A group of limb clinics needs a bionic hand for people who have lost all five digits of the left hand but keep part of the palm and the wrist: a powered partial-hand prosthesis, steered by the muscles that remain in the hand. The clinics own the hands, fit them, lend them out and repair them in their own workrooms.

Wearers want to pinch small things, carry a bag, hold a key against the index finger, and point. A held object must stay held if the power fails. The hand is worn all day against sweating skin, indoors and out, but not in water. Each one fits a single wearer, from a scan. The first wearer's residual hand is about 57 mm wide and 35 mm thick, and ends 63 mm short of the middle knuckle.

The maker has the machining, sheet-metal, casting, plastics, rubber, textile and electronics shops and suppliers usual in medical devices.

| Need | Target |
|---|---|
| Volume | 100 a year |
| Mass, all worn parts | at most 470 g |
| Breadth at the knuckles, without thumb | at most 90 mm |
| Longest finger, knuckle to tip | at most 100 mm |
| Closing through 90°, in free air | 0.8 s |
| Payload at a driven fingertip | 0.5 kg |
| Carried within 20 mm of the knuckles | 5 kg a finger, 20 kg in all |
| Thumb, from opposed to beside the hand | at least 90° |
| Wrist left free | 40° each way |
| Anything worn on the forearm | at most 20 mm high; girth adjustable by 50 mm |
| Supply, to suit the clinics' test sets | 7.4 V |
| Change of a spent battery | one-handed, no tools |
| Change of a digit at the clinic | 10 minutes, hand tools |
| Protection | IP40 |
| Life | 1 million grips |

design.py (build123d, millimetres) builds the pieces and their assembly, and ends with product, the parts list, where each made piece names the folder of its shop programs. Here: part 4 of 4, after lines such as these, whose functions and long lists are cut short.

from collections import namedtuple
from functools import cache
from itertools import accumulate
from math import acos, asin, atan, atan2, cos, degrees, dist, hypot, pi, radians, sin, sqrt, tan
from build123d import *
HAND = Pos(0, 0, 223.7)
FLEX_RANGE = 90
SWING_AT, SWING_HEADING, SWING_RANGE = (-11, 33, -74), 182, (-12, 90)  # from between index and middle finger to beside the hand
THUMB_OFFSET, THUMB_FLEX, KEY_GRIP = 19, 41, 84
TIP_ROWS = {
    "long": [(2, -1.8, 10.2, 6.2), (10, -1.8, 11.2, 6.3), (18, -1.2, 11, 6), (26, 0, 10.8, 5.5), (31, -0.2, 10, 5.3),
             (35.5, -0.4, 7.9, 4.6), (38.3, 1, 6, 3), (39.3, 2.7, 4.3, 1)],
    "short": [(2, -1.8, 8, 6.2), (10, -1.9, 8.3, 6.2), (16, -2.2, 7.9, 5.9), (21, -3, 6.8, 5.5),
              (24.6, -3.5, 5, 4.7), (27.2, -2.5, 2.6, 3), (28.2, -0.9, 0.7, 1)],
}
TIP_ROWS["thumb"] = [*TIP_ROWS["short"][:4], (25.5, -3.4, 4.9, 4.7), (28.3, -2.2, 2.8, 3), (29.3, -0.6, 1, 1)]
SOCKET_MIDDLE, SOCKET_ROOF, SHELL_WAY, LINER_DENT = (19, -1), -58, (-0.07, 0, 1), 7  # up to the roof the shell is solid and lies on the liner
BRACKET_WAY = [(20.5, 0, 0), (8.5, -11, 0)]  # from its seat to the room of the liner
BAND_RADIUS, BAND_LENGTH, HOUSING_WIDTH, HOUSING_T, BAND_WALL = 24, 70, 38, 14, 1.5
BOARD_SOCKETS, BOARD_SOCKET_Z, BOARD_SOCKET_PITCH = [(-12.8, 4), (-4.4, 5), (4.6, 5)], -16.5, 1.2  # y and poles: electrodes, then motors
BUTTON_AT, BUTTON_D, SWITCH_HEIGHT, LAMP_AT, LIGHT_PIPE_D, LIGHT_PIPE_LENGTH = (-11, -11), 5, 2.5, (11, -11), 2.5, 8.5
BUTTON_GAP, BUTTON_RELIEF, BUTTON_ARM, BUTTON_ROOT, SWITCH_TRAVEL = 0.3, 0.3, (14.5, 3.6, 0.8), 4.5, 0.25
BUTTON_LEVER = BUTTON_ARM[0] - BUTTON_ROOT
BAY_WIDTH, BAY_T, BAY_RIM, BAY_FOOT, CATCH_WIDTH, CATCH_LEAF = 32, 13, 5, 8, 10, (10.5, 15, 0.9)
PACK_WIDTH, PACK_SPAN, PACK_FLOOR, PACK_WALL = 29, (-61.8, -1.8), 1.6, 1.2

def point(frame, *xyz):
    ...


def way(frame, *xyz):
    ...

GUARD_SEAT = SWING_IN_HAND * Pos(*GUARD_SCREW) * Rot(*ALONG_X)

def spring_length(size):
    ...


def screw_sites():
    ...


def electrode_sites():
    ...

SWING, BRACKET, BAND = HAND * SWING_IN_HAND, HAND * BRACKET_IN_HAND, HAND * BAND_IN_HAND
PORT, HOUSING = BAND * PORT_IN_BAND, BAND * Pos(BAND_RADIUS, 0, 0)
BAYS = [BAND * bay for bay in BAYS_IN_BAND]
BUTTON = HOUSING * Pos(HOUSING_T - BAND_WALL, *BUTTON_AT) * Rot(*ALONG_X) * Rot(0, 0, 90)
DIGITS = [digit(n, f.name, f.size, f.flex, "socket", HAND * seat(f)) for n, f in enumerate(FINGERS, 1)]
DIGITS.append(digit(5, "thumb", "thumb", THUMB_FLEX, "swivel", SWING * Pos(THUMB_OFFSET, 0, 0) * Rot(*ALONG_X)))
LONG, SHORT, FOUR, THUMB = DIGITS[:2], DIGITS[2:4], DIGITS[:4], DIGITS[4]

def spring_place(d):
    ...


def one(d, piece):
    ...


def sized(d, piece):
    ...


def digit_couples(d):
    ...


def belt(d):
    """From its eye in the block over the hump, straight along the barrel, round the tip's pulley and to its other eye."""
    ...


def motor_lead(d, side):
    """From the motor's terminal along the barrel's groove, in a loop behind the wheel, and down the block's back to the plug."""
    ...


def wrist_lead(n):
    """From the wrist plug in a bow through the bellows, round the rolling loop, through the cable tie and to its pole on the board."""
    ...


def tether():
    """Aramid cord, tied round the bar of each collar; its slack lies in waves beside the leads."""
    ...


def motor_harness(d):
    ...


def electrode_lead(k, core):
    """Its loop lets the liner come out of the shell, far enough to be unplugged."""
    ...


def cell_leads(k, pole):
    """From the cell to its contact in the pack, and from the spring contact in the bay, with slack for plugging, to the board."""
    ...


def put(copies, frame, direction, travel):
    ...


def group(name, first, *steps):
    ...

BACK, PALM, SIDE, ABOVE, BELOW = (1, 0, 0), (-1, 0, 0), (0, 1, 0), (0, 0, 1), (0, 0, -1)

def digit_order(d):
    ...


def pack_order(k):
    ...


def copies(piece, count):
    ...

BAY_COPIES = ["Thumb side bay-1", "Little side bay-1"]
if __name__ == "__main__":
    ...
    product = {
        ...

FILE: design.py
        "limbs": [{"name": "button", "of": "Button-1", "box": [[-BUTTON_D, -BUTTON_D, -HOUSING_T], [BUTTON_LEVER - 0.1, BUTTON_D, HOUSING_T]],
                   "at": point(BUTTON, BUTTON_LEVER, 0, -BUTTON_RELIEF - BUTTON_ARM[2] / 2), "axis": way(BUTTON, 0, -1, 0),
                   "range": [0, degrees(atan((BUTTON_GAP + SWITCH_TRAVEL) / BUTTON_LEVER))]}],
        "couples": [couple for d in DIGITS for couple in digit_couples(d)],
        "springs": [{"copy": sized(d, "tip spring"), "from": [f"{d.name} tip", point(spring_place(d), 0, 0, spring_length(d.size))],
                     "to": [f"{d.name} phalanx", point(spring_place(d))]} for d in FOUR],
        # Mitre pair, worm, thrust washer and journals pass 28% at a friction of 0.12: 0.098 N m x 25 x 28% at 1 A, and 0.118 N m at 1.2 A.
        # The return spring takes 0.04 N m; the coupled tip's lever of 116 mm leaves 5.5 N, or 6.7 N pulsed, and the belt pulls with less than 80 N.
        # A push of 20 N on a tip raises that to 270 N, against the belt's 600 and its anchor's 1400 in double shear.
        # Unloaded, 500 rpm / 25 closes 90 degrees in 0.75 s. The worm locks itself, so there is no brake.
        "drives": [{"joint": d.name, "by": [one(d, "Gearmotor"), one(d, "Gearmotor shaft")], "rated": 0.68, "peak": 0.82, "speed": 120} for d in DIGITS],
        "tools": [{"on": sized(d, "tip"), "at": point(d.tip, 0, 0, TIP_ROWS[d.size][-3][0]), "payload_kg": 0.5} for d in DIGITS],
        # Rails: 7.4 V, 5 A at most, from the two cells in series (J8, J9) through fuse F1 and switch Q1; 3.3 V, 50 mA, from regulator U7.
        # J8 and J9 each take a cell's minus on pin 1 and its plus on pin 2; the board links them in series, so either cell may go to either socket.
        # The button works Q1 through U10, without the controller U6, and so cuts every load; watchdog U11 does the same if U6 hangs.
        # Motors: five bridges, Q10 to Q15 (thumb) ... Q50 to Q55 (little finger); U6 holds each to 1.2 A by its shunt, R1 ... R5.
        # A motor has two leads to the plug under its knuckle, and a grey two-core cable from there to the wrist socket.
        # Electrodes: three leads each (3.3 V, signal, ground) to that socket.
        # From the wrist plug 14 high-flex leads (AWG 30, fine strands in FEP) run through the bellows to J1 and J2 (motors) and J3 (electrodes).
        # Their 40 mm of slack lies in a bow in the bellows and in a loop in the housing, which rolls at 13 diameters' radius or more.
        # They are tied to a bar ahead of their plugs. A pull on the band goes into the tether.
        "cables": [
            *(belt(d) for d in FOUR),
            *(motor_lead(d, side) for d in DIGITS for side in (1, -1)),
            *(motor_harness(d) for d in DIGITS),
            *(electrode_lead(k, core) for k in range(2) for core in (-1, 0, 1)),
            *(wrist_lead(n) for n in range(sum(poles for _, poles in BOARD_SOCKETS))),
            tether(),
            *(lead for k in range(2) for pole in (1, -1) for lead in cell_leads(k, pole)),
        ],

        "order": [
            *(step for d in DIGITS for step in digit_order(d)),
            group("thumb pivot", "Pivot bolt-1",
                  *(put(c, SWING, ABOVE, 20) for c in (*copies("Disc spring", 6), "Friction washer-2", "Swivel-1", "Friction washer-1"))),
            group("tabbed strap", "Hook tab-1", {"put": ["Strap-1"], "in_place": "threaded"}),
            group("strap set", "Buckle-1", put("Buckle tongue-1", BAND, (0, -1, 0), 20),
                  put("@tabbed strap", BAND, SIDE, 15), put(copies("Buckle pin", 2), BAND, BELOW, 40)),
            pack_order(1), pack_order(2),
            # the tether is tied before the bellows goes over the barbs; the board is plugged to the wrist's and the cells' leads as it is laid in
            group("wristband", "Housing-1", put(["Button-1", "Light pipe-1", *copies("Board insert", 4)], HOUSING, PALM, 20),
                  *(put(c, HOUSING, ABOVE, 10) for c in ("Band collar-1", "Bellows-1", "Collar-1")), put("Collar insert-1", HOUSING, BACK, 10),
                  put("Wrist plug-1", HOUSING, ABOVE, 10), {"put": ["Cable tie-1"], "in_place": "tied"},
                  *(step for k, (bay, at) in enumerate(zip(BAY_COPIES, BAYS), 1) for step in (
                      put(bay, at, BACK, 20), put(f"Hinge pin-{k}", at, BELOW, 75), put(f"Pack spring-{k}", at, BACK, 15), put(f"Loop pad-{k}", at, PALM, 5),
                      {"put": [f"Spring contact-{2 * k - 1}", f"Spring contact-{2 * k}"], "path": [way(at, 0, 0, 6), way(at, 15, 0, 0)]})),
                  put("Board-1", HOUSING, PALM, 10), put("Housing lid-1", HOUSING, PALM, 10), put(copies("Lid screw", 4), HOUSING, PALM, 10),
                  put("Loop pad-3", HOUSING, PALM, 5),
                  *({**put(f"@pack {k}", at, (1, 0, 0.5), 25), "turn": {"at": point(at, BAY_T, 0, PACK_SPAN[0]), "axis": way(at, *SIDE), "angle": 15}}
                    for k, at in enumerate(BAYS, 1)),
                  put("@strap set", BAND, PALM, 20), put(copies("Strap pin", 2), BAND, BELOW, 75),
                  put("Hook patch-1", BAYS[0], PALM, 5), {"put": ["Adjusting strap-1"], "in_place": "threaded"}),
            group("shell set", "Shell-1", put("Mounting plate-1", HAND, ABOVE, 60), put("Guard insert-1", GUARD_SEAT, ABOVE, 10),
                  put("Lock nut-1", HAND, BELOW, 15), put("Pivot washer-1", HAND, BELOW, 15),
                  {"put": ["Thumb bracket-1"], "path": [*(way(BRACKET, *move) for move in BRACKET_WAY), [0, 0, -60]]},
                  # the harness is drawn in through the duct, small sockets first
                  put("Wrist socket-1", BAND, BELOW, 20), *(put(one(d, "Digit socket"), d.plug, ABOVE, 20) for d in DIGITS),
                  put("Stop pin-1", HAND, BELOW, 15), put("@thumb pivot", HAND, BELOW, 25)),
            {"put": copies("Liner nut", 3)}, {"put": ["Liner-1"], "in_place": "poured"},
            *(step for k, at in enumerate(electrode_sites()) for step in (
                {"put": copies("Electrode dome", 6)[3 * k:3 * k + 3], "path": [way(at, 0, 0, -14), [2, 0, -70]]},
                put(f"Electrode amplifier-{k + 1}", at, ABOVE, 10), put(f"Electrode plug-{k + 1}", at, SIDE, 10))),
            # the soft liner is dented in as the shell goes over it, and the amplifiers spring out into their pockets
            {**put("@shell set", HAND, SHELL_WAY, 50),
             "aside": {c: [LINER_DENT, 0, 0] for c in copies("Electrode amplifier", 2) + copies("Electrode plug", 2) + copies("Electrode dome", 6)}},
            *(put(screw, at, ABOVE, 15) for screw, at in zip((*copies("Shell screw", 2), "Palm screw-1"), screw_sites())),
            *(step for d in (THUMB, *FOUR) for step in (put(f"@{d.name} digit", d.block, ABOVE, 40), put(one(d, "Digit screw"), d.block, PALM, 10))),
            put(one(THUMB, "Digit plug"), THUMB.plug, ABOVE, 20), put("Pivot guard-1", HAND, BELOW, 30), put("Guard screw-1", GUARD_SEAT, ABOVE, 10),
            put("@wristband", BAND, BELOW, 70), put("Shell screw-3", BAND, BACK, 10),
        ],
        "show": [
            {"move": {d.name: -d.flex for d in DIGITS}, "seconds": 1},
            {"move": {"thumb swing": 70}, "seconds": 0.8},
            {"move": {**{d.name: FLEX_RANGE - 3 - d.flex for d in FOUR}, "thumb": KEY_GRIP - THUMB_FLEX}, "seconds": 1},
            {"move": {"index": -DIGITS[0].flex, "thumb": 25}, "seconds": 0.9},
            {"move": {"middle": -DIGITS[1].flex, "thumb": -THUMB_FLEX}, "seconds": 0.9},
            {"move": {"thumb swing": SWING_RANGE[0]}, "seconds": 0.8},
            {"move": {d.name: 0 for d in DIGITS}, "seconds": 0.9},
        ],
        "carries": [{"on": [one(d, "Barrel")], "newtons": 49, "way": way(d.barrel, *BACK)} for d in FOUR],  # 5 kg a finger near its knuckle, 20 kg in all
        "spec": {"grams": 470, "volts": 7.4, "ip": 40},
        "stands": False,
        "mounted": ["Liner-1"],  # worn on the residual hand
    }
